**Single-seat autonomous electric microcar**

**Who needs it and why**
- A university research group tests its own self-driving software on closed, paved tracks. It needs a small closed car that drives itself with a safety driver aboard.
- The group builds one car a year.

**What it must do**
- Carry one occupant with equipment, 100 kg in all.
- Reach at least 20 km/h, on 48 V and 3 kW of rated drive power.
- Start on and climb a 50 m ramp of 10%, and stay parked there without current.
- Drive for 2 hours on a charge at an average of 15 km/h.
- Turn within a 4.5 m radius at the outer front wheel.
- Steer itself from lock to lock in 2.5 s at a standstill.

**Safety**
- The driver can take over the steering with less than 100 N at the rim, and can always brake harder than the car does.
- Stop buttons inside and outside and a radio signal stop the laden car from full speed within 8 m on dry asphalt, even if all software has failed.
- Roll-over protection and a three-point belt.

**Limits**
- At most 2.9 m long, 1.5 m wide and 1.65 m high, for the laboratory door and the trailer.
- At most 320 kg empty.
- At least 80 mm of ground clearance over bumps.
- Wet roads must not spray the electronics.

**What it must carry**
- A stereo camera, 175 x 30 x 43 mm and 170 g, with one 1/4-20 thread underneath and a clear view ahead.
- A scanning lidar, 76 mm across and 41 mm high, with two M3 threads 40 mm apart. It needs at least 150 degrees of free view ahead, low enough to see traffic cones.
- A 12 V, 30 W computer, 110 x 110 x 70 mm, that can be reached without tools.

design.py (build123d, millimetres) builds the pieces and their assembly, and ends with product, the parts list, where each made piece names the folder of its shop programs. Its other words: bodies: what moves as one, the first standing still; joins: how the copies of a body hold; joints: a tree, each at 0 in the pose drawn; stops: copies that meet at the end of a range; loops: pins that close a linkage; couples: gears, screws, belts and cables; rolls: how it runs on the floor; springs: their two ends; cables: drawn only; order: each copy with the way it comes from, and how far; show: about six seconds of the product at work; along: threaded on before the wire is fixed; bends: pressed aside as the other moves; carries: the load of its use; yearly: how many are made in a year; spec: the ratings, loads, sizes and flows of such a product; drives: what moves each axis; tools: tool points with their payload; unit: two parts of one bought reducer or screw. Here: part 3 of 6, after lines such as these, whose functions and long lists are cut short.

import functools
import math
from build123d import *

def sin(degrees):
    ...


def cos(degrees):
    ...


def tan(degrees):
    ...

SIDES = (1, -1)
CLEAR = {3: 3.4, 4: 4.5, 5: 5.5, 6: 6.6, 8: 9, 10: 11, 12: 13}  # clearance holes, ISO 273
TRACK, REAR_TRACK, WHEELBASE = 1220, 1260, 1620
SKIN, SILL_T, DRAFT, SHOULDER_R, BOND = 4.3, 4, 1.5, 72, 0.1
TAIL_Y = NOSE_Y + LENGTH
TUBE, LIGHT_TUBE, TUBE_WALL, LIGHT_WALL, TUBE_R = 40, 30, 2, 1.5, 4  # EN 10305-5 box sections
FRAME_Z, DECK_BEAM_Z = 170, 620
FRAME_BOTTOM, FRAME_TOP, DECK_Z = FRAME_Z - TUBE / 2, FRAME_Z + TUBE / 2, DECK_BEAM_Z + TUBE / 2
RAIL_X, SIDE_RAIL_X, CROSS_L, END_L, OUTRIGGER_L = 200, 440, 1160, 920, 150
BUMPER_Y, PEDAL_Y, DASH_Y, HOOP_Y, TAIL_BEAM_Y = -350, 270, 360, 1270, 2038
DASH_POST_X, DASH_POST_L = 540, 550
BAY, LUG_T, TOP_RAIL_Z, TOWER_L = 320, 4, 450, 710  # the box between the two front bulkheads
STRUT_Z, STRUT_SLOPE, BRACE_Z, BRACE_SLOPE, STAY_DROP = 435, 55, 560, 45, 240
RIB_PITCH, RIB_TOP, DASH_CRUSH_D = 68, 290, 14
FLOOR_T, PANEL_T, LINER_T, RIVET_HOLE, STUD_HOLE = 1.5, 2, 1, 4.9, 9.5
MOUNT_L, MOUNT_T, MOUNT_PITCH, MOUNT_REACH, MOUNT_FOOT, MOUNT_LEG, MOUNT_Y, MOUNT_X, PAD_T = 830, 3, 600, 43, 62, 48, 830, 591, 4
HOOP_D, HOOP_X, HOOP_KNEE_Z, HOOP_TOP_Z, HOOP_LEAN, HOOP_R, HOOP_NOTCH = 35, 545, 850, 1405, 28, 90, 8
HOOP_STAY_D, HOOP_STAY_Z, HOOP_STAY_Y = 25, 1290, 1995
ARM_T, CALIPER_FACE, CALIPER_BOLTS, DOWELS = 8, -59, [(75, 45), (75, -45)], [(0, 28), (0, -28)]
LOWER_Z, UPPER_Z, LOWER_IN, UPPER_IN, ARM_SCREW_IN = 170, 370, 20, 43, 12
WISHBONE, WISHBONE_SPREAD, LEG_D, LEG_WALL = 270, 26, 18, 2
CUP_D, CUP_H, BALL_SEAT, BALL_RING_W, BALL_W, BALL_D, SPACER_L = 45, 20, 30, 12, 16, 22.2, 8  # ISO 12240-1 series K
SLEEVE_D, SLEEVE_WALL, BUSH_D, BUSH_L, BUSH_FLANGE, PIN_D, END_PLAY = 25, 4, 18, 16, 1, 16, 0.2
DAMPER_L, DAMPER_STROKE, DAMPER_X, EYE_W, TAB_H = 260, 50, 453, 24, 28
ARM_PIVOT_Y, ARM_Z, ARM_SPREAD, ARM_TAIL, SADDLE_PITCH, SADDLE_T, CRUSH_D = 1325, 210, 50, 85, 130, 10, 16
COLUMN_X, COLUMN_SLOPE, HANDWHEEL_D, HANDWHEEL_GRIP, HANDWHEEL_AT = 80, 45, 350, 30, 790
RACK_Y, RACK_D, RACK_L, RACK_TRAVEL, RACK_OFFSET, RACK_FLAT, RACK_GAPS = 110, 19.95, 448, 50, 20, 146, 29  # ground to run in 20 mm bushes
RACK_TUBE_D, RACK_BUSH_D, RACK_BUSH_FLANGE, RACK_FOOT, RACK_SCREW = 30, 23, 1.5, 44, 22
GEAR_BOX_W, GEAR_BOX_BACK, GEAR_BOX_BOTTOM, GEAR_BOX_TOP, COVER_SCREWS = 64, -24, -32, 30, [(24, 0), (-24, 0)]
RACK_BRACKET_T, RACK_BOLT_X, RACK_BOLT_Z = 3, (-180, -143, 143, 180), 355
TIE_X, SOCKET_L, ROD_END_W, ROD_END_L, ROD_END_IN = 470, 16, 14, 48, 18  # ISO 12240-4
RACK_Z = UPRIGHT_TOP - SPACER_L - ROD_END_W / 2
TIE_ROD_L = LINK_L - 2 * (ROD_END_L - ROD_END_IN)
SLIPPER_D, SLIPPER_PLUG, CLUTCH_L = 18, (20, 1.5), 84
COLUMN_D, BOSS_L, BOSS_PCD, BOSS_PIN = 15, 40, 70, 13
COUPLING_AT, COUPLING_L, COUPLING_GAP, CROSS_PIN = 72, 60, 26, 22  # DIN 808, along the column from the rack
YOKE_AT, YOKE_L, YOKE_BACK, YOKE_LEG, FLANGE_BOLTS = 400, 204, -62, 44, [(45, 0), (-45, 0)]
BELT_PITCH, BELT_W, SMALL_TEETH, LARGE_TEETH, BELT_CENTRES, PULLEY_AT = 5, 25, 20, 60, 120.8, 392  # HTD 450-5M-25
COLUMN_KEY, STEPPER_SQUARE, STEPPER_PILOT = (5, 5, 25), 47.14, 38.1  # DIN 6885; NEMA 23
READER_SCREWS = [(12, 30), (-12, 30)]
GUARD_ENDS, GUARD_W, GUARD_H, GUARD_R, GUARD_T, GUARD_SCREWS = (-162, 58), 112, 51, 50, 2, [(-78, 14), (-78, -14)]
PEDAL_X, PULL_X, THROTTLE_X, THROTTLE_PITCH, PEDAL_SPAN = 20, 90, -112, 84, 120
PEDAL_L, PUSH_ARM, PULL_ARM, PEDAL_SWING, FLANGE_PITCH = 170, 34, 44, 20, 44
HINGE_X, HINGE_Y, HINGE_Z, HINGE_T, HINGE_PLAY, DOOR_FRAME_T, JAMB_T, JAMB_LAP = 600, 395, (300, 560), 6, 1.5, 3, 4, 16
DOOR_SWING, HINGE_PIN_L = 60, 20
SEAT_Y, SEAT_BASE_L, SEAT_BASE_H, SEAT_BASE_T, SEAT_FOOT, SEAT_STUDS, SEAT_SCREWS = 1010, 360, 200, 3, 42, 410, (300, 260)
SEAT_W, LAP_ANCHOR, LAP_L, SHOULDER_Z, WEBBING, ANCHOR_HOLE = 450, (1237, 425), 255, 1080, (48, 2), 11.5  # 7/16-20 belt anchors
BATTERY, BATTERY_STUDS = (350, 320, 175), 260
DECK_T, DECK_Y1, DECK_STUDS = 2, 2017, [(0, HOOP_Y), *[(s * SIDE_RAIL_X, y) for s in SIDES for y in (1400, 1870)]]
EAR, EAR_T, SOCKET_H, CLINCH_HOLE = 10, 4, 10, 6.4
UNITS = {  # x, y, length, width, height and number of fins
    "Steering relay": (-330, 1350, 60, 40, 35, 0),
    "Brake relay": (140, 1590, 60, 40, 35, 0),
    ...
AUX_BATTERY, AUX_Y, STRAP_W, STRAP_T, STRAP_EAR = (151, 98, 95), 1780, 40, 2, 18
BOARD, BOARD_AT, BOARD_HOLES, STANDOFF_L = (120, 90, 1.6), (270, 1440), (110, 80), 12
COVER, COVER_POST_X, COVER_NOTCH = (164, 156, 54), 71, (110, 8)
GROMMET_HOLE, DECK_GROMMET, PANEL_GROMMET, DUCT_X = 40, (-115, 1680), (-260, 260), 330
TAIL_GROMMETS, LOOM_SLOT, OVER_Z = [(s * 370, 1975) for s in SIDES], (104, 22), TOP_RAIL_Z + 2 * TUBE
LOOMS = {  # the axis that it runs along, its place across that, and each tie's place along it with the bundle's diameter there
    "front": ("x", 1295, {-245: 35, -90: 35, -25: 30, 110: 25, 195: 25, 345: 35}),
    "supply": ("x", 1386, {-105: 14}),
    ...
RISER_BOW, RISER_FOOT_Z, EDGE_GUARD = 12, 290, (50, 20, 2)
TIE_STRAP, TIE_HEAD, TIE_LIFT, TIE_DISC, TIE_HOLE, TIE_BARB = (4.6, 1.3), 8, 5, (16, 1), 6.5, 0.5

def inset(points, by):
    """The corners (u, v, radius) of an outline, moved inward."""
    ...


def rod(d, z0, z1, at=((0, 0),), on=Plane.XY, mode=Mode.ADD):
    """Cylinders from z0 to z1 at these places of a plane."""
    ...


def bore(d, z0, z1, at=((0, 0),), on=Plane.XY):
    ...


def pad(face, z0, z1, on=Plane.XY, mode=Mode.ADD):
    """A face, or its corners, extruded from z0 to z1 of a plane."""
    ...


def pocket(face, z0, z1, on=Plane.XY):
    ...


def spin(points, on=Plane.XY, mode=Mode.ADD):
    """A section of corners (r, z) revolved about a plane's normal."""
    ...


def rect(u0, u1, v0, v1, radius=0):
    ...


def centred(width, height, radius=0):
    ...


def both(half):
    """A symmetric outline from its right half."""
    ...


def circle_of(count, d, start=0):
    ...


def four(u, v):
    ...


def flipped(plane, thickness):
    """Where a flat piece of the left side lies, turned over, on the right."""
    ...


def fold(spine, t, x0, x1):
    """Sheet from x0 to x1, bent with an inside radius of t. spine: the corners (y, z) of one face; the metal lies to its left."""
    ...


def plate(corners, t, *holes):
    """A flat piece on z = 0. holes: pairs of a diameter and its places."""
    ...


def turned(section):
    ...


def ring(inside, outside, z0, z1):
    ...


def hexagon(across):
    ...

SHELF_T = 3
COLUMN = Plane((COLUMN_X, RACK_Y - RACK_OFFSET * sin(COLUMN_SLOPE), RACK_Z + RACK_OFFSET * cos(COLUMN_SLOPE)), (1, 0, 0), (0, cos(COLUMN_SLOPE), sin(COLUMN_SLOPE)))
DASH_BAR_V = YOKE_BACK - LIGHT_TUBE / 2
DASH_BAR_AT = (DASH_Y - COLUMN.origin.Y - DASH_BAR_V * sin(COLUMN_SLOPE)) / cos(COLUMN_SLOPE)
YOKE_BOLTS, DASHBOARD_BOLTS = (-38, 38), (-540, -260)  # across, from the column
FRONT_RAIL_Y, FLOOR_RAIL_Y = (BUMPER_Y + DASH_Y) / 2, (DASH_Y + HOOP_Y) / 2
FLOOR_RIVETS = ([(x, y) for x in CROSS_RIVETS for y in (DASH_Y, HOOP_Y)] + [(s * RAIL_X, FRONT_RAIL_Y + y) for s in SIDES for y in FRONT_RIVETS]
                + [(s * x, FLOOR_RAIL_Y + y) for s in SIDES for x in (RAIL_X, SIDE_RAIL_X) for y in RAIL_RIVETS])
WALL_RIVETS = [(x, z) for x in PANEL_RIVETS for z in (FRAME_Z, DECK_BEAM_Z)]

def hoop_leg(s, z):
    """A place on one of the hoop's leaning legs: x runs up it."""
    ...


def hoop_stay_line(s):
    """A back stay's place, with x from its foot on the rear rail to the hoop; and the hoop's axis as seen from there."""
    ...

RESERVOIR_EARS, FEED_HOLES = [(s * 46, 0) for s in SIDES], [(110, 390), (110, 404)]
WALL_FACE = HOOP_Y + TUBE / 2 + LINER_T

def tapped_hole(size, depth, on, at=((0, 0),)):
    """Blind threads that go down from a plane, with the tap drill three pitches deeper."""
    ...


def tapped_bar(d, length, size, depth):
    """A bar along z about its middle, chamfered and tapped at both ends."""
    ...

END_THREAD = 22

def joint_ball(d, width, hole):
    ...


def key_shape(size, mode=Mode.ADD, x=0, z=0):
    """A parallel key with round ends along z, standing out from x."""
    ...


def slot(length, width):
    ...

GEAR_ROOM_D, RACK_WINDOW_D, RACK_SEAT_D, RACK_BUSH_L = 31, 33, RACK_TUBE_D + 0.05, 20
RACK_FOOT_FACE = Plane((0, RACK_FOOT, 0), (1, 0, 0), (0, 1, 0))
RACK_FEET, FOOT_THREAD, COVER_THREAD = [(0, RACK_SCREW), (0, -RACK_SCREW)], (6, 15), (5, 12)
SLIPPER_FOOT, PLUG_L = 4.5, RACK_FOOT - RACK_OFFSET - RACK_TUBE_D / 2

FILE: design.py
def make_rack_slipper():
    """Carries the rack's smooth back opposite the pinion, so that the teeth pass no bush; its origin lies on the rack's axis."""
    with BuildPart() as slipper:
        rod(SLIPPER_D, SLIPPER_FOOT, RACK_TUBE_D / 2)
        bore(math.ceil(RACK_D), -SLIPPER_D, SLIPPER_D, on=Plane.YZ)
    return slipper.part


def make_slipper_plug():
    """Sets the play of the mesh."""
    with BuildPart() as piece:
        shank(SLIPPER_PLUG[0], PLUG_L)
        pocket(hexagon(10), -5, 0)
    return piece.part


GUIDE_W = 24
GUIDE_OUTLINE = [(RACK_FOOT, GEAR_BOX_TOP, 2), (-2, GEAR_BOX_TOP, 20), (-2, -GEAR_BOX_TOP, 20), (RACK_FOOT, -GEAR_BOX_TOP, 2)]


def make_rack_guide():
    with BuildPart() as guide:
        pad(GUIDE_OUTLINE, -GUIDE_W / 2, GUIDE_W / 2, Plane.YZ)
        bore(RACK_SEAT_D, -GUIDE_W, GUIDE_W, [(RACK_OFFSET, 0)], Plane.YZ)
        tapped_hole(*FOOT_THREAD, RACK_FOOT_FACE, RACK_FEET)
    return guide.part


def make_pinion_cover():
    return plate(centred(GEAR_BOX_W, 44, 14), RACK_BRACKET_T, (29, [(0, 0)]), (CLEAR[5], COVER_SCREWS))


RACK_SEAT, RACK_WALL = Plane((0, 0, 0), (1, 0, 0), COLUMN.y_dir).offset(RACK_FOOT - RACK_OFFSET), BAY / 2 - RACK_Y
RACK_TOE = RACK_SEAT.from_local_coords((0, -GEAR_BOX_BOTTOM, RACK_BRACKET_T))
RACK_SPINE = [(RACK_TOE.Y, RACK_TOE.Z), (RACK_WALL, RACK_TOE.Z + (RACK_WALL - RACK_TOE.Y) * tan(COLUMN_SLOPE)), (RACK_WALL, RACK_BOLT_Z + 12 - RACK_Z)]


def make_rack_bracket():
    """Its origin lies on the rack's axis."""
    with BuildPart() as bracket:
        fold(RACK_SPINE, RACK_BRACKET_T, RACK_BOLT_X[0] - 14, RACK_BOLT_X[-1] + 14)
        bore(CLEAR[6], -1, RACK_BRACKET_T + 1, four(2 * COLUMN_X, 2 * RACK_SCREW), RACK_SEAT)
        bore(SLIPPER_PLUG[0] + 2, -1, RACK_BRACKET_T + 1, [(COLUMN_X, 0)], RACK_SEAT)
        bore(CLEAR[6], -RACK_WALL, RACK_BRACKET_T - RACK_WALL, [(x, RACK_BOLT_Z - RACK_Z) for x in RACK_BOLT_X], Plane.XZ)
    return bracket.part


SOCKET_D, BELLOWS_L = 30, 107


def make_bellows():
    """From the rack tube to the socket of the inner ball joint."""
    end = RACK_L / 2 + 12
    start = end - BELLOWS_L
    folds = [(17 + 4 * (k % 2), start + 12 + (end - start - 24) * k / 14) for k in range(15)]
    inside = [(RACK_TUBE_D / 2, start), (RACK_TUBE_D / 2, start + 10), *folds, (SOCKET_D / 2, end - 10), (SOCKET_D / 2, end)]
    return turned(inside + [(r + 1.6, z) for r, z in reversed(inside)])


def make_axial_joint_socket():
    with BuildPart() as socket:
        spin([(0, -16), (5, -16), (6, -15), (6, 0), (SOCKET_D / 2, 0), (SOCKET_D / 2, SOCKET_L), (12, SOCKET_L + 4), (0, SOCKET_L + 4)])
        with Locations((0, 0, SOCKET_L)):
            Sphere(10.04, mode=Mode.SUBTRACT)
    return socket.part


def make_axial_joint_stud():
    with BuildPart() as stud:
        Sphere(10)
        spin([(0, 0), (5, 0), (5, ROD_END_L - 1), (4, ROD_END_L), (0, ROD_END_L)])
    return stud.part


def make_tie_rod():
    return tapped_bar(PIN_D, TIE_ROD_L, 10, END_THREAD)


def make_rod_end():
    with BuildPart() as eye:
        rod(28, -5.25, 5.25)
        spin([(0, -11), (5, -11), (5, 1 - ROD_END_L), (4, -ROD_END_L), (0, -ROD_END_L)], Plane.YZ)
        Sphere(9.56, mode=Mode.SUBTRACT)
    return eye.part


def make_rod_end_ball():
    return joint_ball(19.05, ROD_END_W, 10)


BOSS_D, BOSS_FLANGE_D, BOSS_FLANGE_T = 28, 84, 12
COLUMN_ENDS = (COUPLING_AT + COUPLING_GAP / 2, HANDWHEEL_AT - 2)
COLUMN_PINS = (COUPLING_AT + CROSS_PIN, HANDWHEEL_AT - BOSS_L + BOSS_PIN)
COLUMN_KEY_X, COLUMN_KEY_Z = COLUMN_D / 2 - 3, PULLEY_AT - 16


def make_coupling():
    """A universal joint under its boot, which takes up the welded frame's error between rack and column."""
    with BuildPart() as coupling:  # drawn straight and as one piece
        rod(BOSS_D, 0, COUPLING_L)
        spin(rect(BOSS_D / 2 - 4, BOSS_D / 2 + 3, COUPLING_L / 2 - 16, COUPLING_L / 2 + 16, 2))
        for s in SIDES:
            bore(COLUMN_D + 0.03, (COUPLING_L + s * (COUPLING_GAP - 2)) / 2, (1 + s) * COUPLING_L / 2)
        bore(5, -TUBE, TUBE, [(0, COUPLING_L / 2 + s * CROSS_PIN) for s in SIDES], Plane.YZ)
    return coupling.part


def make_column():
    with BuildPart() as column:
        rod(COLUMN_D, *COLUMN_ENDS)
        bore(5, -TUBE, TUBE, [(0, z) for z in COLUMN_PINS], Plane.YZ)
        key_shape(COLUMN_KEY, Mode.SUBTRACT, COLUMN_KEY_X, COLUMN_KEY_Z)
    return column.part


def make_wheel_boss():
    with BuildPart() as boss:
        rod(BOSS_D, -BOSS_L, 0)
        rod(BOSS_FLANGE_D, -BOSS_FLANGE_T, 0)
        bore(COLUMN_D + 0.03, -BOSS_L, 0)
        bore(5, -BOSS_FLANGE_T, 0, circle_of(6, BOSS_PCD))  # 6 x 70 steering wheel fitting
        bore(5, -TUBE, TUBE, [(0, BOSS_PIN - BOSS_L)], Plane.YZ)
    return boss.part


def make_steering_wheel():
    r = (HANDWHEEL_D - HANDWHEEL_GRIP) / 2
    with BuildPart() as wheel:
        with Locations((0, 0, 8)):
            Torus(r, HANDWHEEL_GRIP / 2, rotation=(0, 0, 45))
        rod(96, 0, 4)
        for angle in (0, 90, 180):
            pad([(0, -28), (r, -14), (r, 14), (0, 28)], 0, 4, Plane.XY.rotated((0, 0, angle)))
        spin([(0, 4), (26, 4), (25, 14, 4), (0, 15)])
        bore(CLEAR[5], 0, 4, circle_of(6, BOSS_PCD))
    return wheel.part


STEPPER_SCREWS = four(STEPPER_SQUARE, STEPPER_SQUARE)
YOKE_SPINE = [(YOKE_LEG, YOKE_L), (YOKE_BACK, YOKE_L), (YOKE_BACK, 0), (YOKE_LEG, 0)]


def make_column_yoke():
    """Carries both column bearings and the steering motor; z = 0 is its lower face."""
    wide, narrow = -BELT_CENTRES - 40, 62
    with BuildPart() as yoke:
        fold(YOKE_SPINE, LUG_T, wide, narrow)
        pocket([(wide, 30), (-narrow, YOKE_L - 60), (-narrow, YOKE_L), (wide, YOKE_L)], -YOKE_LEG, -YOKE_BACK, Plane.XZ)
        fillet(yoke.edges().filter_by(Axis.Z).group_by(Axis.Y)[-1], 10)
        bore(30, 0, YOKE_L)
        bore(CLEAR[10], 0, YOKE_L, FLANGE_BOLTS)
        bore(STEPPER_PILOT + 2, 0, LUG_T, [(-BELT_CENTRES, 0)])
        for u, v in STEPPER_SCREWS:  # slots to tension the belt
            pocket(slot(CLEAR[5] + 2, CLEAR[5]), 0, LUG_T, Plane((u - BELT_CENTRES, v, 0)))
        bore(3, YOKE_L - LUG_T, YOKE_L, READER_SCREWS)
        bore(CLEAR[6], 0, LUG_T, GUARD_SCREWS)
        bore(CLEAR[8], -YOKE_BACK - LUG_T, -YOKE_BACK, [(x, DASH_BAR_AT - YOKE_AT) for x in YOKE_BOLTS], Plane.XZ)
    return yoke.part


def make_flange_bearing():
    with BuildPart() as housing:
        pad([(72, 0, 12), (0, 34, 30), (-72, 0, 12), (0, -34, 30)], 0, 12)
        rod(58, 0, 25.5)
        bore(28.3, 0, 25.5)
        bore(34.1, 11, 19)
        bore(12, 0, 12, FLANGE_BOLTS)
    return housing.part


RING_GRUB = (29.4, 0)


def make_flange_bearing_ring():
    with BuildPart() as inner:
        spin([(COLUMN_D / 2, 2.3), (14.1, 2.3), (14.1, 11.05), (17, 11.05), (17, 18.95), (14.1, 18.95), (14.1, 33.3), (COLUMN_D / 2, 33.3)])
        bore(5, 0, 15, [RING_GRUB], Plane.ZX)
    return inner.part


def pulley_r(teeth):
    return teeth * BELT_PITCH / (2 * math.pi) - 0.57


def pulley(teeth, shaft, key_w, hub_d):
    r = pulley_r(teeth)
    with BuildPart() as wheel:
        rod(2 * r, 9.5, BELT_W + 11.5)
        bore(3.1, 9.5, BELT_W + 11.5, circle_of(teeth, 2 * r - 1.2))
        rod(hub_d, 0, 8)
        for z in (8, BELT_W + 11.5):
            rod(2 * r + 5, z, z + 1.5)
        bore(shaft, 0, BELT_W + 13)
        pocket(rect(0, shaft / 2 + 0.46 * key_w, -key_w / 2, key_w / 2), 0, BELT_W + 13)
        bore(5, 0, hub_d, [(4, 0)], Plane.ZX)
    return wheel.part


def make_column_pulley():
    return pulley(LARGE_TEETH, COLUMN_D, COLUMN_KEY[0], 36)


def make_motor_pulley():
    return pulley(SMALL_TEETH, 12, 4, 26)

def make_steering_belt():
    slant = math.degrees(math.asin((pulley_r(LARGE_TEETH) - pulley_r(SMALL_TEETH)) / BELT_CENTRES))
    with BuildPart() as belt:  # drawn without its teeth
        for more, mode in ((1.75, Mode.ADD), (0, Mode.SUBTRACT)):
            large, small = pulley_r(LARGE_TEETH) + more, pulley_r(SMALL_TEETH) + more
            a, b = ([(x - r * sin(slant), s * r * cos(slant)) for s in SIDES] for x, r in ((0, large), (-BELT_CENTRES, small)))
            with BuildSketch():
                with BuildLine():
                    ThreePointArc(a[0], (large, 0), a[1])
                    ThreePointArc(b[0], (-BELT_CENTRES - small, 0), b[1])
                    Line(a[0], b[0])
                    Line(a[1], b[1])
                make_face()
            extrude(amount=BELT_W, dir=(0, 0, 1), mode=mode)
    return belt.part


def make_belt_guard():
    """Hangs under the yoke on two posts that stand inside the belt's loop."""
    with BuildPart() as guard:
        pad(rect(*GUARD_ENDS, -GUARD_W / 2, GUARD_W / 2, GUARD_R), -GUARD_H, 0)
        offset(amount=-GUARD_T, openings=guard.faces().sort_by(Axis.Z)[-1])
        chamfer(guard.edges().group_by(Axis.Z)[0], 0.5)
        rod(14, GUARD_T - GUARD_H, 0, GUARD_SCREWS)
        bore(CLEAR[6], -GUARD_H, 0, GUARD_SCREWS)
        bore(COLUMN_D + 5, -GUARD_H, 0)
    return guard.part


def make_steering_motor():
    with BuildPart() as motor:
        rod(STEPPER_PILOT, -2, 0)
        pad(centred(60, 60, 5), 0, 14)
        rod(58, 14, 56)
        pad(centred(57, 57, 6), 56, 136)
        pad(centred(50, 50, 10), 136, 156)  # encoder
        bore(12.1, -2, 10)
        bore(30.1, 10, 24)
        bore(5, 0, 12, STEPPER_SCREWS)
    return motor.part


def keyed_shaft(top):
    spin([(0, -44), (5.5, -44), (6, -43.5), (6, 10.05), (15, 10.05), (15, top - 0.05), (0, top - 0.05)])
    key_shape((4, 4, 20), x=3.5, z=-30)


def make_steering_motor_shaft():
    with BuildPart() as shaft:
        keyed_shaft(24)
    return shaft.part


def make_steering_clutch():
    """Between gearbox and belt. Without current it is open, and the driver turns only the belt."""
    with BuildPart() as clutch:
        spin([(0, -2), (STEPPER_PILOT / 2, -2), (STEPPER_PILOT / 2, 0), (25, 0), (25, 24), (42, 24, 2), (42, 56, 2), (22, 56), (22, CLUTCH_L), (0, CLUTCH_L)])
        for z0, z1, hole in ((0, 12, 5), (CLUTCH_L - 6, CLUTCH_L, CLEAR[5])):
            pad(centred(60, 60, 5), z0, z1)
            bore(hole, z0, z1, STEPPER_SCREWS)
        for d, z0, z1 in ((12.1, -2, 10), (30.1, 10, CLUTCH_L - 8), (20, CLUTCH_L - 8, CLUTCH_L), (STEPPER_PILOT + 0.05, CLUTCH_L - 2.5, CLUTCH_L)):
            bore(d, z0, z1)
    return clutch.part


def make_clutch_shaft():
    with BuildPart() as shaft:  # input hub and output shaft, drawn engaged as one piece
        keyed_shaft(CLUTCH_L - 8)
        bore(12.02, CLUTCH_L - 46, CLUTCH_L)
        pocket(rect(0, 7.8, -2, 2), CLUTCH_L - 46, CLUTCH_L)
    return shaft.part


ENCODER_GRUB = (29, 0)


def make_encoder_ring():
    """The encoder's hollow shaft."""
    with BuildPart() as shaft:
        spin([(COLUMN_D / 2, 3), (11, 3), (11, 9), (18, 9), (18, 17), (11, 17), (11, 25), (14, 25), (14, 33), (COLUMN_D / 2, 33)])
        bore(5, 0, 15, [ENCODER_GRUB], Plane.ZX)
    return shaft.part


def make_encoder_reader():
    """Rides on the hollow shaft in its own bearings, which keep the air gap; a slotted spring tether follows the column."""
    with BuildPart() as reader:
        spin([(11.05, 3), (25, 3), (25, 24, 2), (11.05, 24), (11.05, 17.05), (18.05, 17.05), (18.05, 8.95), (11.05, 8.95)])
        pad(rect(-18, 18, 21, 36, 2), 0, 1)
        pad(rect(-8, 8, 21, 21.5), 0, 4)
        for u, v in READER_SCREWS:
            pocket(slot(CLEAR[3] + 3, CLEAR[3]), 0, 1, Plane((u, v, 0), (0, 1, 0), (0, 0, 1)))
    return reader.part


# ======== Pedals

PAD_SET, PEDAL_PAD = 22, (70, 56)


def make_brake_pedal():
    """x runs rearward and y up from the pivot."""
    return plate([(-20, -20, 19), (20, -20, 19), (20, 12, 20), (12, 40, 40), (9, PEDAL_L - 34, 20), (PAD_SET, PEDAL_L - 18), (PAD_SET, PEDAL_L + 18), (-9, PEDAL_L + 10, 14), (-12, 30, 30), (-20, 12, 20)],
                 ARM_T, (SLEEVE_D + 0.2, [(0, 0)]), (8.2, [(0, PUSH_ARM)]))


def make_pedal_pad():
    return plate(centred(*PEDAL_PAD, 10), LUG_T, (8, four(40, 26)))


def make_tread_switch():
    """Feels the driver's foot, and not the actuator's pull."""
    return plate(centred(*PEDAL_PAD, 10), 6)


def make_pull_lever():
    return plate(both([(20, -20, 19), (20, 8, 20), (9, PULL_ARM + 10, 8)]), LUG_T, (SLEEVE_D + 0.2, [(0, 0)]), (6, [(0, PULL_ARM)]))


# Master cylinder and actuator: z runs forward from the bulkhead, y up.
EAR_HOLES = [(s * FLANGE_PITCH / 2, 0) for s in SIDES]
PISTON_BALL, PISTON_END, CYLINDER_END, CLEVIS_W = 12, 50, 120, 16
PUSHROD_L = PEDAL_Y - BAY / 2 + PISTON_BALL
FEED_PORTS, SWITCH_PORT, SWITCH_SEAT = [(112, 0), (130, 0)], (80, 0), 18


def make_master_cylinder():
    with BuildPart() as cylinder:
        pad(centred(FLANGE_PITCH + 16, 30, 10), 0, 12)
        rod(28, 0, CYLINDER_END + 30)
        rod(23.6, -LUG_T, 0)
        rod(8, 10, 30, FEED_PORTS, Plane.ZX)
        rod(18, 0, SWITCH_SEAT, [SWITCH_PORT], Plane.ZX)
        bore(10, 9, SWITCH_SEAT, [SWITCH_PORT], Plane.ZX)
        bore(15.9, 0, CYLINDER_END)
        bore(13, -LUG_T, 0)
        bore(6, 0, 12, EAR_HOLES)
    return cylinder.part


def make_brake_switch():
    with BuildPart() as switch:
        shank(10, 8)
        pad(hexagon(22), 0, 10)
        rod(18, 10, 32)
    return switch.part


def make_brake_reservoir():
    """Hangs on the toe board inside the left door: z runs astern, y up."""
    with BuildPart() as tank:
        pad(rect(-34, 34, 0, 42, 8), -24, 24, Plane.XZ)
        rod(36, -36, -24, [(0, 22)], Plane.XZ)
        rod(12, -48, -36, [(0, 22)], Plane.XZ)  # the float switch's plug
        pad(centred(110, 18, 6), 0, 3)
        bore(CLEAR[5], 0, 3, RESERVOIR_EARS)
    return tank.part


def make_master_piston():
    with BuildPart() as piston:
        rod(15.8, 0, PISTON_END)
        bore(9, 0, PISTON_BALL)
        with Locations((0, 0, PISTON_BALL)):
            Sphere(5.54, mode=Mode.SUBTRACT)
    return piston.part


def make_master_spring():
    return ring(11, 14, 0, CYLINDER_END - PISTON_END)


def make_pushrod():
    with BuildPart() as pushrod:
        Sphere(5.5)
        rod(7, 20 - PUSHROD_L, 0)
        pad(rect(-8, 8, -PUSHROD_L - 9, 30 - PUSHROD_L, 6), -CLEVIS_W / 2, CLEVIS_W / 2, Plane.YZ)
        pocket(rect(-10, 10, -PUSHROD_L - 10, 23 - PUSHROD_L), -ARM_T / 2 - 0.2, ARM_T / 2 + 0.2, Plane.YZ)
        bore(8.1, -9, 9, [(0, -PUSHROD_L)], Plane.YZ)
    return pushrod.part


ACTUATOR_STROKE, PULL_STROKE, PULL_EYE = 25, round(PULL_ARM * sin(PEDAL_SWING)), -34  # its overload cut-off ends the pull where the pedal goes hard; the spare stroke takes up a long pedal


def make_brake_actuator():
    with BuildPart() as actuator:
        pad(centred(FLANGE_PITCH + 16, 28, 10), 0, 12)
        rod(28, 0, 150)
        pad(rect(-20, 20, -58, 16, 14), 140, 180)
        rod(38, 60, 140, [(0, -37)])
        bore(14.1, 0, 40)
        bore(20.1, 40, 50 + ACTUATOR_STROKE)
        bore(6, 0, 12, EAR_HOLES)
    return actuator.part


def make_brake_actuator_rod():
    with BuildPart() as ram:
        rod(14, PULL_EYE - 8, 40)
        rod(20, 40, 50)
        bore(6, -7, 7, [(0, PULL_EYE)], Plane.YZ)
    return ram.part


def make_throttle_base():
    with BuildPart() as base:
        pad(centred(THROTTLE_PITCH + 24, 32, 6), 0, 4)
        pad(rect(-16, 16, 2, TAB_H + 16, 8), -26, 26, Plane.YZ)
        pocket(rect(-16, 16, 10, TAB_H + 16), -8.1, 8.1, Plane.YZ)
        bore(10.1, -20, 20, [(0, TAB_H)], Plane.YZ)
        bore(STUD_HOLE, 0, 4, [(s * THROTTLE_PITCH / 2, 0) for s in SIDES])
    return base.part


def make_throttle_pedal():
    with BuildPart() as pedal:
        pad([(-10, -10, 9), (10, -10, 9), (8, PEDAL_L, 2), (-2, PEDAL_L, 2)], -8, 8, Plane.YZ)
        rod(10, -19.9, 19.9, on=Plane.YZ)
        pad(rect(-24, 24, PEDAL_L - 90, PEDAL_L + 15, 10), -13, -7, Plane.XZ)
    return pedal.part


# ======== Cabin and electrics

DASHBOARD_L, DASHBOARD_H = 170, 110
DASHBOARD_SPINE = [(DASHBOARD_H, DASHBOARD_L), (-PANEL_T, DASHBOARD_L), (-PANEL_T, -18)]
DASH_STOP, DASH_KEY, DASH_LAMP, DISPLAY = (-255, 62), (-310, 62), (-350, 62), (-450, 60)  # across and down the dashboard's face
DISPLAY_SCREWS = [(DISPLAY[0] + s * 50, DISPLAY[1]) for s in SIDES]


def make_dashboard():
    """Lies on the dash bar at y = 0, with its face square to the column."""
    with BuildPart() as dashboard:
        fold(DASHBOARD_SPINE, PANEL_T, DASHBOARD_BOLTS[0] - 30, DASHBOARD_BOLTS[1] + 45)
        fillet(dashboard.edges().filter_by(Axis.Z).group_by(Axis.Y)[-1], 15)
        bore(CLEAR[8], 0, PANEL_T, [(x, 0) for x in DASHBOARD_BOLTS], Plane.XZ)
        bore(22.5, DASHBOARD_L - PANEL_T, DASHBOARD_L, [DASH_STOP, DASH_KEY, DASH_LAMP, DISPLAY])  # 22 mm panel holes, IEC 60947-5-1
        bore(CLEAR[5], DASHBOARD_L - PANEL_T, DASHBOARD_L, DISPLAY_SCREWS)
    return dashboard.part


def make_display():
    with BuildPart() as display:
        pad(centred(150, 90, 6), 0, 18)
        pocket(centred(132, 74, 2), 17, 18)
        bore(5, 0, 12, [(u - DISPLAY[0], 0) for u, _ in DISPLAY_SCREWS])
    return display.part


def top_hat(width, height, brim):
    """The inner face of a hat section."""
    return both([(-width / 2 - brim, 0), (-width / 2, 0), (-width / 2, height)])


SEAT_BASE_SPINE = top_hat(SEAT_BASE_L - 2 * SEAT_BASE_T, SEAT_BASE_H - SEAT_BASE_T, SEAT_FOOT)
SEAT_END_X, SEAT_END_BOLTS = COLUMN_X + SEAT_SCREWS[0] / 2 + 40, [(40, 18), (SEAT_BASE_H - 40, 18)]
SEAT_END_SPINE = both([(SEAT_BASE_T - SEAT_BASE_L / 2, 30), (SEAT_BASE_T - SEAT_BASE_L / 2, 0)])


def make_seat_base():
    """Also the battery's cover."""
    with BuildPart() as base:
        fold(SEAT_BASE_SPINE, SEAT_BASE_T, -RAIL_X - 30, SEAT_END_X)
        bore(CLEAR[6], -SEAT_BASE_L, SEAT_BASE_L, [(SEAT_END_X - w, z) for z, w in SEAT_END_BOLTS], Plane.XZ)
        bore(STUD_HOLE, 0, SEAT_BASE_T, four(2 * RAIL_X, SEAT_STUDS))
        bore(CLEAR[8], SEAT_BASE_H - SEAT_BASE_T, SEAT_BASE_H, [(COLUMN_X + u, v) for u, v in four(*SEAT_SCREWS)])
    return base.part


def make_seat_end():
    """Closes one end of the seat base, so that braking can't fold it over; x runs up."""
    with BuildPart() as end:
        fold(SEAT_END_SPINE, PANEL_T, 15, SEAT_BASE_H - 15)
        bore(CLEAR[6], -SEAT_BASE_L, SEAT_BASE_L, SEAT_END_BOLTS, Plane.XZ)
    return end.part


def make_seat():
    with BuildPart() as seat:
        pad([(-240, 0, 15), (175, 0, 20), (232, 510, 25), (170, 520, 25), (105, 70, 50), (-250, 100, 35)], -180, 180, Plane.YZ)
        for s in SIDES:  # bolsters
            pad([(-236, 4, 15), (172, 4, 20), (224, 470, 25), (125, 460, 40), (55, 125, 60), (-244, 125, 45)], s * 170, s * SEAT_W / 2, Plane.YZ)
        fillet(seat.edges().group_by(Axis.X)[0] + seat.edges().group_by(Axis.X)[-1], 12)
        bore(8, 0, 18, four(*SEAT_SCREWS))
    return seat.part


LAP = Plane((COLUMN_X, *LAP_ANCHOR), (1, 0, 0), (0, -cos(45), -sin(45)))
BELT_TAB = Plane(hoop_leg(1, SHOULDER_Z).location * Pos(0, HOOP_D / 2, -LUG_T / 2))
SHOULDER_EYE = Plane(BELT_TAB.location * Pos(0, TAB_H, LUG_T))


def make_seat_belt():
    """Three points, all on the steel frame; it lies buckled over the empty seat."""
    (width, t), half, eye = WEBBING, SEAT_W / 2, SHOULDER_EYE.origin
    buckle = LAP.from_local_coords((70 - half, LAP_L))
    drape = [(eye.Y, eye.Z + 40), (eye.Y, eye.Z - 24), (SEAT_Y + 158, 918), (buckle.Y, buckle.Z)]
    with BuildPart() as belt:
        pad(drape + [(y - t, z) for y, z in reversed(drape)], -HOOP_X, HOOP_X, Plane.YZ)
        with BuildSketch(Plane.XZ):
            SlotCenterPoint(((eye.X + buckle.X) / 2, (eye.Z + buckle.Z) / 2), (eye.X, eye.Z), width)
        extrude(amount=-TAIL_Y, mode=Mode.INTERSECT)
        pad(both([(half + t, -18), (half + t, LAP_L + t, 32)]) + both([(-half, -18), (-half, LAP_L, 30)]), -width / 2, width / 2, LAP)
        pad(rect(32 - half, 108 - half, LAP_L - 4, LAP_L + 14, 4), -28, 28, LAP)
        bore(ANCHOR_HOLE, -HOOP_X, HOOP_X, [LAP_ANCHOR], Plane.YZ)
        bore(ANCHOR_HOLE, 0, t, on=SHOULDER_EYE)
    return belt.part


def make_anchor_bolt():
    return make_hex_bolt(11.1, 20)


def make_anchor_nut():
    return make_lock_nut(11.1)


BATTERY_POSTS = [(-60, 120), (60, 120)]


def make_battery():
    length, width, height = BATTERY
    with BuildPart() as battery:
        pad(centred(length, width, 8), 0, height)
        chamfer(battery.edges().group_by(Axis.Z)[-1], 3)
        pad(centred(2 * RAIL_X + TUBE, width - 20, 8), 0, 4)
        bore(STUD_HOLE, 0, 4, four(2 * RAIL_X, BATTERY_STUDS))
        rod(26, -length / 2 - 22, 0, BATTERY_POSTS, Plane.YZ)
    return battery.part


def unit_feet(name):
    length, width = UNITS[name][2:4]
    return four(length + 2 * EAR, width - 30) if width > 100 else [(s * (length / 2 + EAR), 0) for s in SIDES]


def make_unit(name):
    """A cased module on two ears, with a keyed socket strip along the front of its lid."""
    length, width, height, fins = UNITS[name][2:]
    with BuildPart() as unit:
        pad(centred(length, width, 4), 0, height)
        pad(centred(length + 4 * EAR - 4, width - 10, 4), 0, EAR_T)
        bore(CLEAR[5], 0, EAR_T, unit_feet(name))
        if fins:
            with Locations((0, 22, height)), GridLocations(length / (fins + 1), 0, fins, 1):
                Box(length / (fins + 1) - 3, width, 20, mode=Mode.SUBTRACT)
        pad(rect(5 - length / 2, length / 2 - 5, 3 - width / 2, 19 - width / 2, 1), height, height + SOCKET_H)
    return unit.part


def make_computer_battery():
    length, width, height = AUX_BATTERY
    with BuildPart() as battery:
        pad(centred(length, width, 3), 0, height)
        chamfer(battery.edges().group_by(Axis.Z)[-1], 2)
        pad(rect(length / 2 - 22, length / 2 - 8, -24, 24, 2), height, height + 6)
    return battery.part


STRAP_FEET = [(0, s * (AUX_BATTERY[1] / 2 + STRAP_EAR)) for s in SIDES]
STRAP_SPINE = top_hat(AUX_BATTERY[1] + 0.4, AUX_BATTERY[2] + PAD_T - 1, STRAP_EAR + 10)  # squeezes its pad by a quarter


def make_battery_strap():
    with BuildPart() as strap:
        fold(STRAP_SPINE, STRAP_T, -STRAP_W / 2, STRAP_W / 2)
        bore(CLEAR[5], 0, STRAP_T, STRAP_FEET)
    return strap.part


UNIT_SCREWS = [(x + u, y + v) for name, (x, y, *_) in UNITS.items() for u, v in unit_feet(name)]
STRAP_SCREWS = [(u, AUX_Y + v) for u, v in STRAP_FEET]
BATTERY_STOPS = [(s * (AUX_BATTERY[0] / 2 + 4.3), AUX_Y) for s in SIDES]
STANDOFFS = [(BOARD_AT[0] + u, BOARD_AT[1] + v) for u, v in four(*BOARD_HOLES)]
COVER_POSTS = [(s * COVER_POST_X, 0) for s in SIDES]
DECK_NUTS = UNIT_SCREWS + STRAP_SCREWS + BATTERY_STOPS + [(BOARD_AT[0] + u, BOARD_AT[1]) for u, _ in COVER_POSTS]
DECK_TIES = [(along, across, 90, bundle) if axis == "x" else (across, along, 0, bundle) for axis, across, ties in LOOMS.values() for along, bundle in ties.items()]


def make_deck():
    half, notch_x, notch_y = SIDE_RAIL_X + TUBE / 2, SIDE_RAIL_X - TUBE / 2 - 2, HOOP_STAY_Y - 55
    return plate(both([(half, HOOP_Y - TUBE / 2, 8), (half, notch_y, 8), (notch_x, notch_y, 8), (notch_x, DECK_Y1, 8)]), DECK_T,
                 (STUD_HOLE, DECK_STUDS), (CLINCH_HOLE, DECK_NUTS), (4.2, STANDOFFS), (GROMMET_HOLE, [DECK_GROMMET, *TAIL_GROMMETS]), (TIE_HOLE, [tie[:2] for tie in DECK_TIES]))


def make_control_board():
    return plate(centred(*BOARD[:2]), BOARD[2], (3.2, four(*BOARD_HOLES)))


def make_board_cover():
    """A hood over the control board. The leads dip under its rim through two notches, so that water drips off outside."""
    (length, width, height), (notch_w, notch_h) = COVER, COVER_NOTCH
    with BuildPart() as cover:
        pad(centred(length, width, 8), 0, height)
        offset(amount=-GUARD_T, openings=cover.faces().sort_by(Axis.Z)[0])
        chamfer(cover.edges().group_by(Axis.Z)[-1], 0.5)
        rod(14, 0, height - GUARD_T, COVER_POSTS)
        bore(CLEAR[5], 0, height, COVER_POSTS)
        pocket(centred(notch_w, 2 * width), 0, notch_h)
    return cover.part


def make_cable_duct():
    with BuildPart() as duct:
        pad(rect(-50, 50, 0, 40, 2), -300, 300, Plane.XZ)
        pocket(rect(-48.5, 48.5, 1.5, 38.5), -300, 300, Plane.XZ)
    return duct.part


def make_cable_tie(bundle, sheet):
    """Closed round a bundle that runs along y. Its two wings snap open under the sheet, and its disc shuts the hole against spray."""
    (width, t), (disc_d, disc_t), r, edge, tip = TIE_STRAP, TIE_DISC, bundle / 2, TIE_HOLE / 2, -sheet - 7
    wing = [(1, 0), (1, tip + 1.5), (edge + TIE_BARB - 0.9, -sheet), (edge + TIE_BARB, -sheet), (1.4, tip)]
    with BuildPart() as tie:
        rod(disc_d, 0, disc_t)
        pad(centred(TIE_HEAD, TIE_HEAD), disc_t, TIE_LIFT - 0.5)
        rod(bundle + 2 * t, -width / 2, width / 2, [(0, TIE_LIFT + r)], Plane.XZ)
        bore(bundle, -width / 2, width / 2, [(0, TIE_LIFT + r)], Plane.XZ)
        pad(both(wing), -1.5, 1.5, Plane.XZ)
        pad(centred(2, TIE_HOLE - 0.5), -sheet, 0)  # the neck centres it in the hole
    return tie.part


def make_edge_guard():
    """Covers the deck's front edge under a loom."""
    length, leg, t = EDGE_GUARD
    with BuildPart() as guard:
        pad([(0, 0), (leg - t, 0), (leg - t, t), (-t, t, t), (-t, t - leg), (0, t - leg)], -length / 2, length / 2, Plane.YZ)
    return guard.part


def grommet(hole, inside, wall):
    r = hole / 2
    return turned([(inside / 2, -1.5), (r + 2, -1.5), (r + 2, 0), (r, 0), (r, wall), (r + 2, wall), (r + 2, wall + 1.5), (inside / 2, wall + 1.5)])


def make_grommet():
    return grommet(GROMMET_HOLE, 32, PANEL_T)


def make_wall_grommet():
    return grommet(GROMMET_HOLE, 32, LINER_T)


def make_loom_grommet():
    hole = centred(*LOOM_SLOT, 8)
    with BuildPart() as rubber:
        pad(hole, 0, LINER_T)
        for z in (-1.5, LINER_T):
            pad(inset(hole, -2), z, z + 1.5)
        pocket(inset(hole, 5), -1.5, LINER_T + 1.5)
    return rubber.part


def make_nose_grommet():
    return grommet(10, 7, SKIN)


def make_camera_grommet():
    return grommet(16, 12, SKIN + LINER_T + SHELF_T)


# ======== Standard parts

ACROSS_FLATS = {5: 8, 6: 10, 8: 13, 10: 16, 11.1: 16, 12: 18, 16: 24}


def shank(d, length):
    spin([(0, 0), (d / 2, 0), (d / 2, 0.5 - length), (d / 2 - 0.5, -length), (0, -length)])


def screw(d, length, head_d, head_h, key, domed=False):
    with BuildPart() as piece:
        shank(d, length)
        spin([(0, 0), (head_d / 2, 0), (head_d / 2, head_h * (0.15 if domed else 0.9)), (head_d * (0.25 if domed else 0.45), head_h), (0, head_h)])
        pocket(hexagon(key), 0.45 * head_h, head_h)
    return piece.part


def make_cap_screw(d, length):
    head_d, key = {3: (5.5, 2.5), 5: (8.5, 4), 6: (10, 5), 8: (13, 6), 10: (16, 8), 12: (18, 10)}[d]
    return screw(d, length, head_d, d, key)


def make_button_screw(d, length):
    return screw(d, length, *{5: (9.5, 2.75, 3), 6: (10.5, 3.3, 4), 10: (17.5, 5.5, 6)}[d], domed=True)


def make_hex_bolt(d, length):
    with BuildPart() as bolt:
        shank(d, length)
        pad(hexagon(ACROSS_FLATS[d]), 0, 0.63 * d)
    return bolt.part


def make_set_screw(d, length):
    with BuildPart() as grub:
        shank(d, length)
        pocket(hexagon(d / 2), -d / 2, 0)
    return grub.part


def make_lock_nut(d):
    steel, whole = {5: (4.7, 6.2), 6: (5.2, 7), 8: (6.8, 9.2), 10: (8.4, 11.4), 11.1: (8.4, 11.4), 12: (10.8, 14.4), 16: (14.8, 19.6)}[d]
    with BuildPart() as nut:
        pad(hexagon(ACROSS_FLATS[d]), 0, steel)
        rod(0.9 * ACROSS_FLATS[d], steel, whole)
        bore(d, 0, whole)
    return nut.part


def make_jam_nut():
    with BuildPart() as nut:
        pad(hexagon(ACROSS_FLATS[10]), 0, 5)
        bore(10, 0, 5)
    return nut.part


WASHERS, WIDE_WASHERS = {6: (6.4, 12, 1.6), 16: (17, 30, 3)}, {5: (5.3, 15, 1), 8: (8.4, 24, 2)}  # ISO 7089 and ISO 7093


def make_washer(d, sizes=WASHERS):
    inside, outside, t = sizes[d]
    return ring(inside, outside, 0, t)


def make_wide_washer(d):
    return make_washer(d, WIDE_WASHERS)


SHOULDER_NECK, SHOULDER_THREAD = 2.6, 11


def shoulder_screw(length):
    """ISO 7379, 8 mm with an M6 end; the shoulder stands on z = 0."""
    with BuildPart() as piece:
        rod(13, length, length + 5.5)
        chamfer(piece.edges().group_by(Axis.Z)[-1], 0.52)
        pocket(hexagon(4), length + 2.2, length + 5.5)
        rod(7.52, length - 2, length)
        rod(8, 0, length - 2)
        chamfer(piece.edges().group_by(Axis.Z)[0], 0.24)
        rod(4.58, -SHOULDER_NECK, 0)
        rod(6, -SHOULDER_THREAD, -SHOULDER_NECK)
        chamfer(piece.edges().group_by(Axis.Z)[0], 0.6)
    return piece.part


def make_hinge_screw():
    return shoulder_screw(HINGE_PIN_L)


def make_clevis_screw():
    return shoulder_screw(CLEVIS_W)


def make_weld_stud():
    return turned([(0, 0), (4.5, 0), (4.5, 1), (4, 1), (4, 19.4), (3.4, 20), (0, 20)])


def make_blind_rivet(grip=FLOOR_T + TUBE_WALL):
    return turned([(1.3, 1.6), (4.75, 0.6), (4.75, 0), (2.4, 0), (2.4, -grip), (3.4, -grip), (3.4, -grip - 2), (2.4, -grip - 4), (1.3, -grip - 4)])


def make_short_rivet():
    return make_blind_rivet(LINER_T + TUBE_WALL)


def make_liner_rivet():
    return make_blind_rivet(LINER_T + LIGHT_WALL)


def make_clinch_nut():
    return turned([(2.5, -0.9), (CLINCH_HOLE / 2, -0.9), (CLINCH_HOLE / 2, 0), (4.35, 0), (4.35, 2), (2.5, 2)])


def make_standoff():
    return ring(3, 4.2, 0, STANDOFF_L)


def make_dowel():
    return turned([(0, 0), (3.5, 0), (4, 0.8), (4, 19.2), (3.5, 20), (0, 20)])


def make_spring_pin():
    return ring(3, 5, -BOSS_D / 2, BOSS_D / 2)


def make_bush(shaft, seat, length, flange_d, flange_t):
    r = shaft / 2 + 0.03
    return turned([(r, -length), (seat / 2 - 0.4, -length), (seat / 2, 0.8 - length), (seat / 2, 0), (flange_d / 2, 0), (flange_d / 2, flange_t), (r, flange_t)])


def make_inner_ring(size):
    return ring(size[0], size[0] + 0.32 * (size[1] - size[0]), 0, size[2])


def make_outer_ring(size):
    return ring(size[0] + 0.32 * (size[1] - size[0]) + 0.1, size[1], 0, size[2])


# ======== Where each copy lies, what it moves with, and the order in which the car is built

PLACES, BODIES, JOINS, ORDER = {}, {"frame": []}, [], []
JOINTS, LOOPS, STOPS, SPRINGS, BENDS = [], [], [], [], []
UP, DOWN, AHEAD, ASTERN, LEFT = Vector(0, 0, 1), Vector(0, 0, -1), Vector(0, -1, 0), Vector(0, 1, 0), Vector(1, 0, 0)
HAND = {1: "left", -1: "right"}


def at(x, y, z, x_dir=LEFT, z_dir=UP):
    return Plane((x, y, z), x_dir, z_dir)


def on(plane, u=0, v=0, w=0, turn=0, over=False):
    """A place on a plane, turned about its normal, or turned over."""
    return Plane(plane.location * Pos(u, v, w) * Rot(0, 0, turn) * Rot(180 * over, 0, 0))


def spread(plane, points, w=0, **words):
    return [on(plane, u, v, w, **words) for u, v in points]


def copy_of(piece, place, body="frame"):
    PLACES.setdefault(piece, []).append(place.location)
    name = f"{piece}-{len(PLACES[piece])}"
    BODIES.setdefault(body, []).append(name)
    return name


def step(steps, names, way, travel):
    """way: where the copies come from, or a list of moves from their place outward."""
    steps.append({"put": names, "path": way} if isinstance(way, list) else {"put": names, "from": way, "travel": travel})
    return names


def fit(steps, piece, places, body="frame", way=None, travel=60):
    """Puts copies of a piece in one step. They come in along their own z unless a way is given."""
    many = isinstance(places, list)
    places = places if many else [places]
    names = step(steps, [copy_of(piece, place, body) for place in places], places[0].z_dir if way is None else way, travel)
    return names if many else names[0]


def laid(steps, piece, place, *bonds, body="frame"):
    """Adhesive or wet laminate, which takes its shape where it lies."""
    name = copy_of(piece, place, body)
    steps.append({"put": [name], "in_place": "poured"})
    join("glue", name, *bonds)
    return name


def join(how, first, *others):
    JOINS.extend([first, other, how] for other in others)


def bolt(steps, kind, d, length, places, body="frame", grip=None, nut_way=None, on_plastic=False):
    """Screws, with lock nuts behind them if a grip is given. Those that go into a tapped hole get medium threadlocker."""
    names = fit(steps, f"{kind} M{d}x{length}", places, body, travel=length + 4)
    if on_plastic:
        fit(steps, f"Wide washer M{d}", [on(p, w=-grip, over=True) for p in places], body, nut_way, length - grip + 4)
        grip += WIDE_WASHERS[d][2]
    if grip:
        fit(steps, f"Lock nut M{d}", [on(p, w=-grip, over=True) for p in places], body, nut_way, length - grip + 4)
    return names


def group(steps, name, inner, way, travel):
    steps.append({"group": name, "steps": inner})
    step(steps, ["@" + name], way, travel)


def joint(name, kind, parent, body, where, axis, **words):
    JOINTS.append({"name": name, "type": kind, "on": parent, "moves": body, "at": where, "axis": axis, **words})


def bushed(steps, tube, middle, span, body):
    """Presses a flanged bush into each end of a pivot tube."""
    for s in SIDES:
        join("press", fit(steps, "Pivot bush", on(middle, w=s * ((span - END_PLAY) / 2 - BUSH_FLANGE), over=s < 0), body), tube)


def bearing(steps, size, place, inner_body, outer_body, way, travel=90):
    return step(steps, [copy_of(f"Bearing {size} inner ring", place, inner_body), copy_of(f"Bearing {size} outer ring", place, outer_body)], way, travel)


def welded(piece, place, way, *to, steps=ORDER, body="frame"):
    name = fit(steps, piece, place, body, way)
    join("weld", name, *to)  # MIG
    return name


def tabs(steps, base, foot, axis, up, gap, body="frame"):
    """Two tabs that stand on a face, gap apart."""
    return [welded("Tab", Plane(Vector(foot) + axis * (s * gap / 2), up.cross(axis * s), axis * s), up, base, steps=steps, body=body) for s in SIDES]


def studs(base, points, z=FRAME_TOP):
    for x, y in points:
        welded("Weld stud", at(x, y, z), UP, base)


def stud_nuts(points, z):
    fit(ORDER, "Lock nut M8", spread(Plane.XY, points, z), travel=22)


def rivets(sheet, places, piece="Short rivet"):
    for rivet in fit(ORDER, piece, places, travel=20):
        join("stake", rivet, sheet)  # its mandrel is pulled, and its blind end swells inside the tube

def build_frame():
    """Welded in a jig, with the pivot pins or gauge blocks bolted between each pair of bulkheads, lugs and tabs."""
    front = fit(ORDER, "Front cross member", at(0, DASH_Y, FRAME_Z, -LEFT))
    rails = {x: welded("Floor rail", at(x, FLOOR_RAIL_Y, FRAME_Z, ASTERN), ASTERN, front) for x in (SIDE_RAIL_X, RAIL_X, -RAIL_X, -SIDE_RAIL_X)}
    rear = welded("Rear cross member", at(0, HOOP_Y, FRAME_Z), ASTERN, *rails.values())
    front_rails = {s: welded("Front rail", at(s * RAIL_X, FRONT_RAIL_Y, FRAME_Z, ASTERN), AHEAD, front) for s in SIDES}
    bumper = welded("End member", at(0, BUMPER_Y, FRAME_Z), AHEAD, *front_rails.values())
    pedal_beam = welded("Pedal beam", at(0, PEDAL_Y, FRAME_Z), UP, *front_rails.values())
    studs(bumper, [(s * MOUNT_PITCH / 2, BUMPER_Y) for s in SIDES])
    studs(pedal_beam, THROTTLE_STUDS)
    tabs(ORDER, pedal_beam, ((PEDAL_X + PULL_X) / 2, PEDAL_Y, FRAME_TOP), LEFT, UP, PEDAL_SPAN)
    walls = [welded(name, at(0, y, 0, LEFT, AHEAD), UP, *front_rails.values()) for name, y in (("Front bulkhead", -BAY / 2), ("Pedal bulkhead", BAY / 2 + LUG_T))]
    top_rails, posts, belt_posts, dash_posts = [], [], [], []
    for s in SIDES:
        out, x = LEFT * s, s * SIDE_RAIL_X
        welded("Pedal rib", at(PEDAL_X + (s * RIB_PITCH - LUG_T) / 2, 0, 0, ASTERN, LEFT), UP, walls[1], pedal_beam)
        studs(rails[s * RAIL_X], [(s * RAIL_X, SEAT_Y + k * pitch / 2) for pitch in (SEAT_STUDS, BATTERY_STUDS) for k in SIDES])
        for y in (MOUNT_Y - MOUNT_PITCH / 2, MOUNT_Y + MOUNT_PITCH / 2):
            studs(welded("Outrigger", at(x + s * (TUBE + OUTRIGGER_L) / 2, y, FRAME_Z), out, rails[x]), [(s * MOUNT_X, y)])
        top_rails.append(welded("Top rail", at(s * RAIL_X, 0, TOP_RAIL_Z, ASTERN), UP, *walls))
        welded("Front strut", at(s * RAIL_X, BAY / 2 + LUG_T + (STRUT_Z - FRAME_TOP) / tan(STRUT_SLOPE), FRAME_TOP, (0, -cos(STRUT_SLOPE), sin(STRUT_SLOPE)), (0, sin(STRUT_SLOPE), cos(STRUT_SLOPE))),
               UP, front_rails[s], front, walls[1])
        posts.append(welded("Rear post", at(x, HOOP_Y, (FRAME_Z + DECK_BEAM_Z) / 2, UP, LEFT), UP, rear))
        welded("Rear brace", at(x, HOOP_Y - TUBE / 2 - (BRACE_Z - FRAME_TOP) / tan(BRACE_SLOPE), FRAME_TOP, (0, cos(BRACE_SLOPE), sin(BRACE_SLOPE)), (0, -sin(BRACE_SLOPE), cos(BRACE_SLOPE))),
               UP, rails[x], posts[-1])
        welded("Pivot lug", on(AXLE_BALL, w=s * (BALL_W + 2 * SPACER_L + LUG_T) / 2 - LUG_T / 2), ASTERN, rear)
        belt_posts.append(welded("Belt post", at(COLUMN_X + s * (SEAT_W / 2 + WEBBING[1] + LUG_T / 2) - LUG_T / 2, 0, 0, ASTERN, LEFT), UP, rear))
        dash_posts.append(welded("Dash post", at(s * DASH_POST_X, DASH_Y, FRAME_TOP + DASH_POST_L / 2, UP, LEFT), UP, front))
        for z in [z + up for z in HINGE_Z for up in (-HINGE_T, HINGE_T + HINGE_PLAY)]:
            welded("Hinge lug", handed(s, at(HINGE_X, HINGE_Y, z), HINGE_T), out, dash_posts[-1])
    for s in SIDES:
        welded("Arm lug", on(AXLE_BALL, w=s * (TUBE + LUG_T) / 2 - LUG_T / 2 - SIDE_RAIL_X), ASTERN, posts[-1])
    tower = welded("Tower beam", at(0, 0, TOP_RAIL_Z + TUBE), UP, *top_rails)
    across = Plane(on(COLUMN, -COLUMN_X, DASH_BAR_V, DASH_BAR_AT).origin, LEFT, COLUMN.y_dir)
    dash_bar = welded("Dash bar", across, UP, *dash_posts)
    for x in YOKE_BOLTS + DASHBOARD_BOLTS:
        welded("Dash crush tube", on(across, COLUMN_X + x, 0, -LIGHT_TUBE / 2), across.z_dir, dash_bar)  # dressed flush
    hoop_beam = welded("Hoop beam", at(0, HOOP_Y, DECK_BEAM_Z), UP, *posts, *belt_posts)
    hoop = welded("Roll hoop", at(0, HOOP_Y, FRAME_TOP), [UP * 500], rear, hoop_beam)
    welded("Belt tab", BELT_TAB, BELT_TAB.y_dir, hoop)
    rear_rails = {s: welded("Rear rail", at(s * SIDE_RAIL_X, (HOOP_Y + TAIL_BEAM_Y) / 2, DECK_BEAM_Z, ASTERN), ASTERN, hoop_beam) for s in SIDES}
    welded("Deck beam", at(0, WHEELBASE, DECK_BEAM_Z), UP, *rear_rails.values())
    studs(welded("End member", at(0, TAIL_BEAM_Y, DECK_BEAM_Z), ASTERN, *rear_rails.values()), [(s * MOUNT_PITCH / 2, TAIL_BEAM_Y) for s in SIDES], DECK_Z)
    studs(hoop_beam, DECK_STUDS[:1], DECK_Z)
    for s, post in zip(SIDES, posts):
        foot = (s * SIDE_RAIL_X, HOOP_Y + TUBE / 2 + STAY_DROP / tan(BRACE_SLOPE), DECK_BEAM_Z - TUBE / 2)
        welded("Rear stay", at(*foot, (0, -cos(BRACE_SLOPE), -sin(BRACE_SLOPE)), (0, sin(BRACE_SLOPE), -cos(BRACE_SLOPE))), DOWN, rear_rails[s], post)
        welded(HAND[s].capitalize() + " hoop stay", hoop_stay_line(s)[0], [ASTERN * 12, (ASTERN + UP) * 60], rear_rails[s], hoop)
        studs(rear_rails[s], [p for p in DECK_STUDS if p[0] * s > 0], DECK_Z)
        tabs(ORDER, tower, (s * TOP_EYE_X, 0, TOP_EYE_Z + TAB_H), ASTERN, DOWN, EYE_W)
        tabs(ORDER, rear_rails[s], (s * SIDE_RAIL_X, WHEELBASE, DECK_BEAM_Z - TUBE / 2), LEFT, DOWN, EYE_W)
    floor = fit(ORDER, "Floor", at(0, 0, FRAME_BOTTOM - FLOOR_T), way=DOWN)
    join("glue", floor, front, rear, *rails.values(), *front_rails.values())  # structural adhesive between the rivets
    rivets(floor, spread(Plane.XY, FLOOR_RIVETS, FRAME_BOTTOM - FLOOR_T, over=True), "Blind rivet")
    wall = at(0, WALL_FACE, 0, LEFT, AHEAD)
    rivets(fit(ORDER, "Rear wall", wall, way=ASTERN), spread(wall, WALL_RIVETS, over=True))
    fit(ORDER, "Wall grommet", on(wall, *PANEL_GROMMET), travel=20)
    join("glue", fit(ORDER, "Column boot", at(0, BAY / 2 + LUG_T, 0, -LEFT, ASTERN)), walls[1])  # contact adhesive


def handed(s, plane, thickness):
    return plane if s > 0 else flipped(plane, thickness)


AXLE_BALL = at(0, ARM_PIVOT_Y, ARM_Z, ASTERN, LEFT)
THROTTLE_STUDS = [(THROTTLE_X + s * THROTTLE_PITCH / 2, PEDAL_Y) for s in SIDES]
LOW_EYE_Z, TOP_EYE_Z = LOWER_Z + LEG_D / 2 + LUG_T + TAB_H, TOP_RAIL_Z + TUBE / 2 - TAB_H
TOP_EYE_X = DAMPER_X - math.sqrt(DAMPER_L ** 2 - (TOP_EYE_Z - LOW_EYE_Z) ** 2)
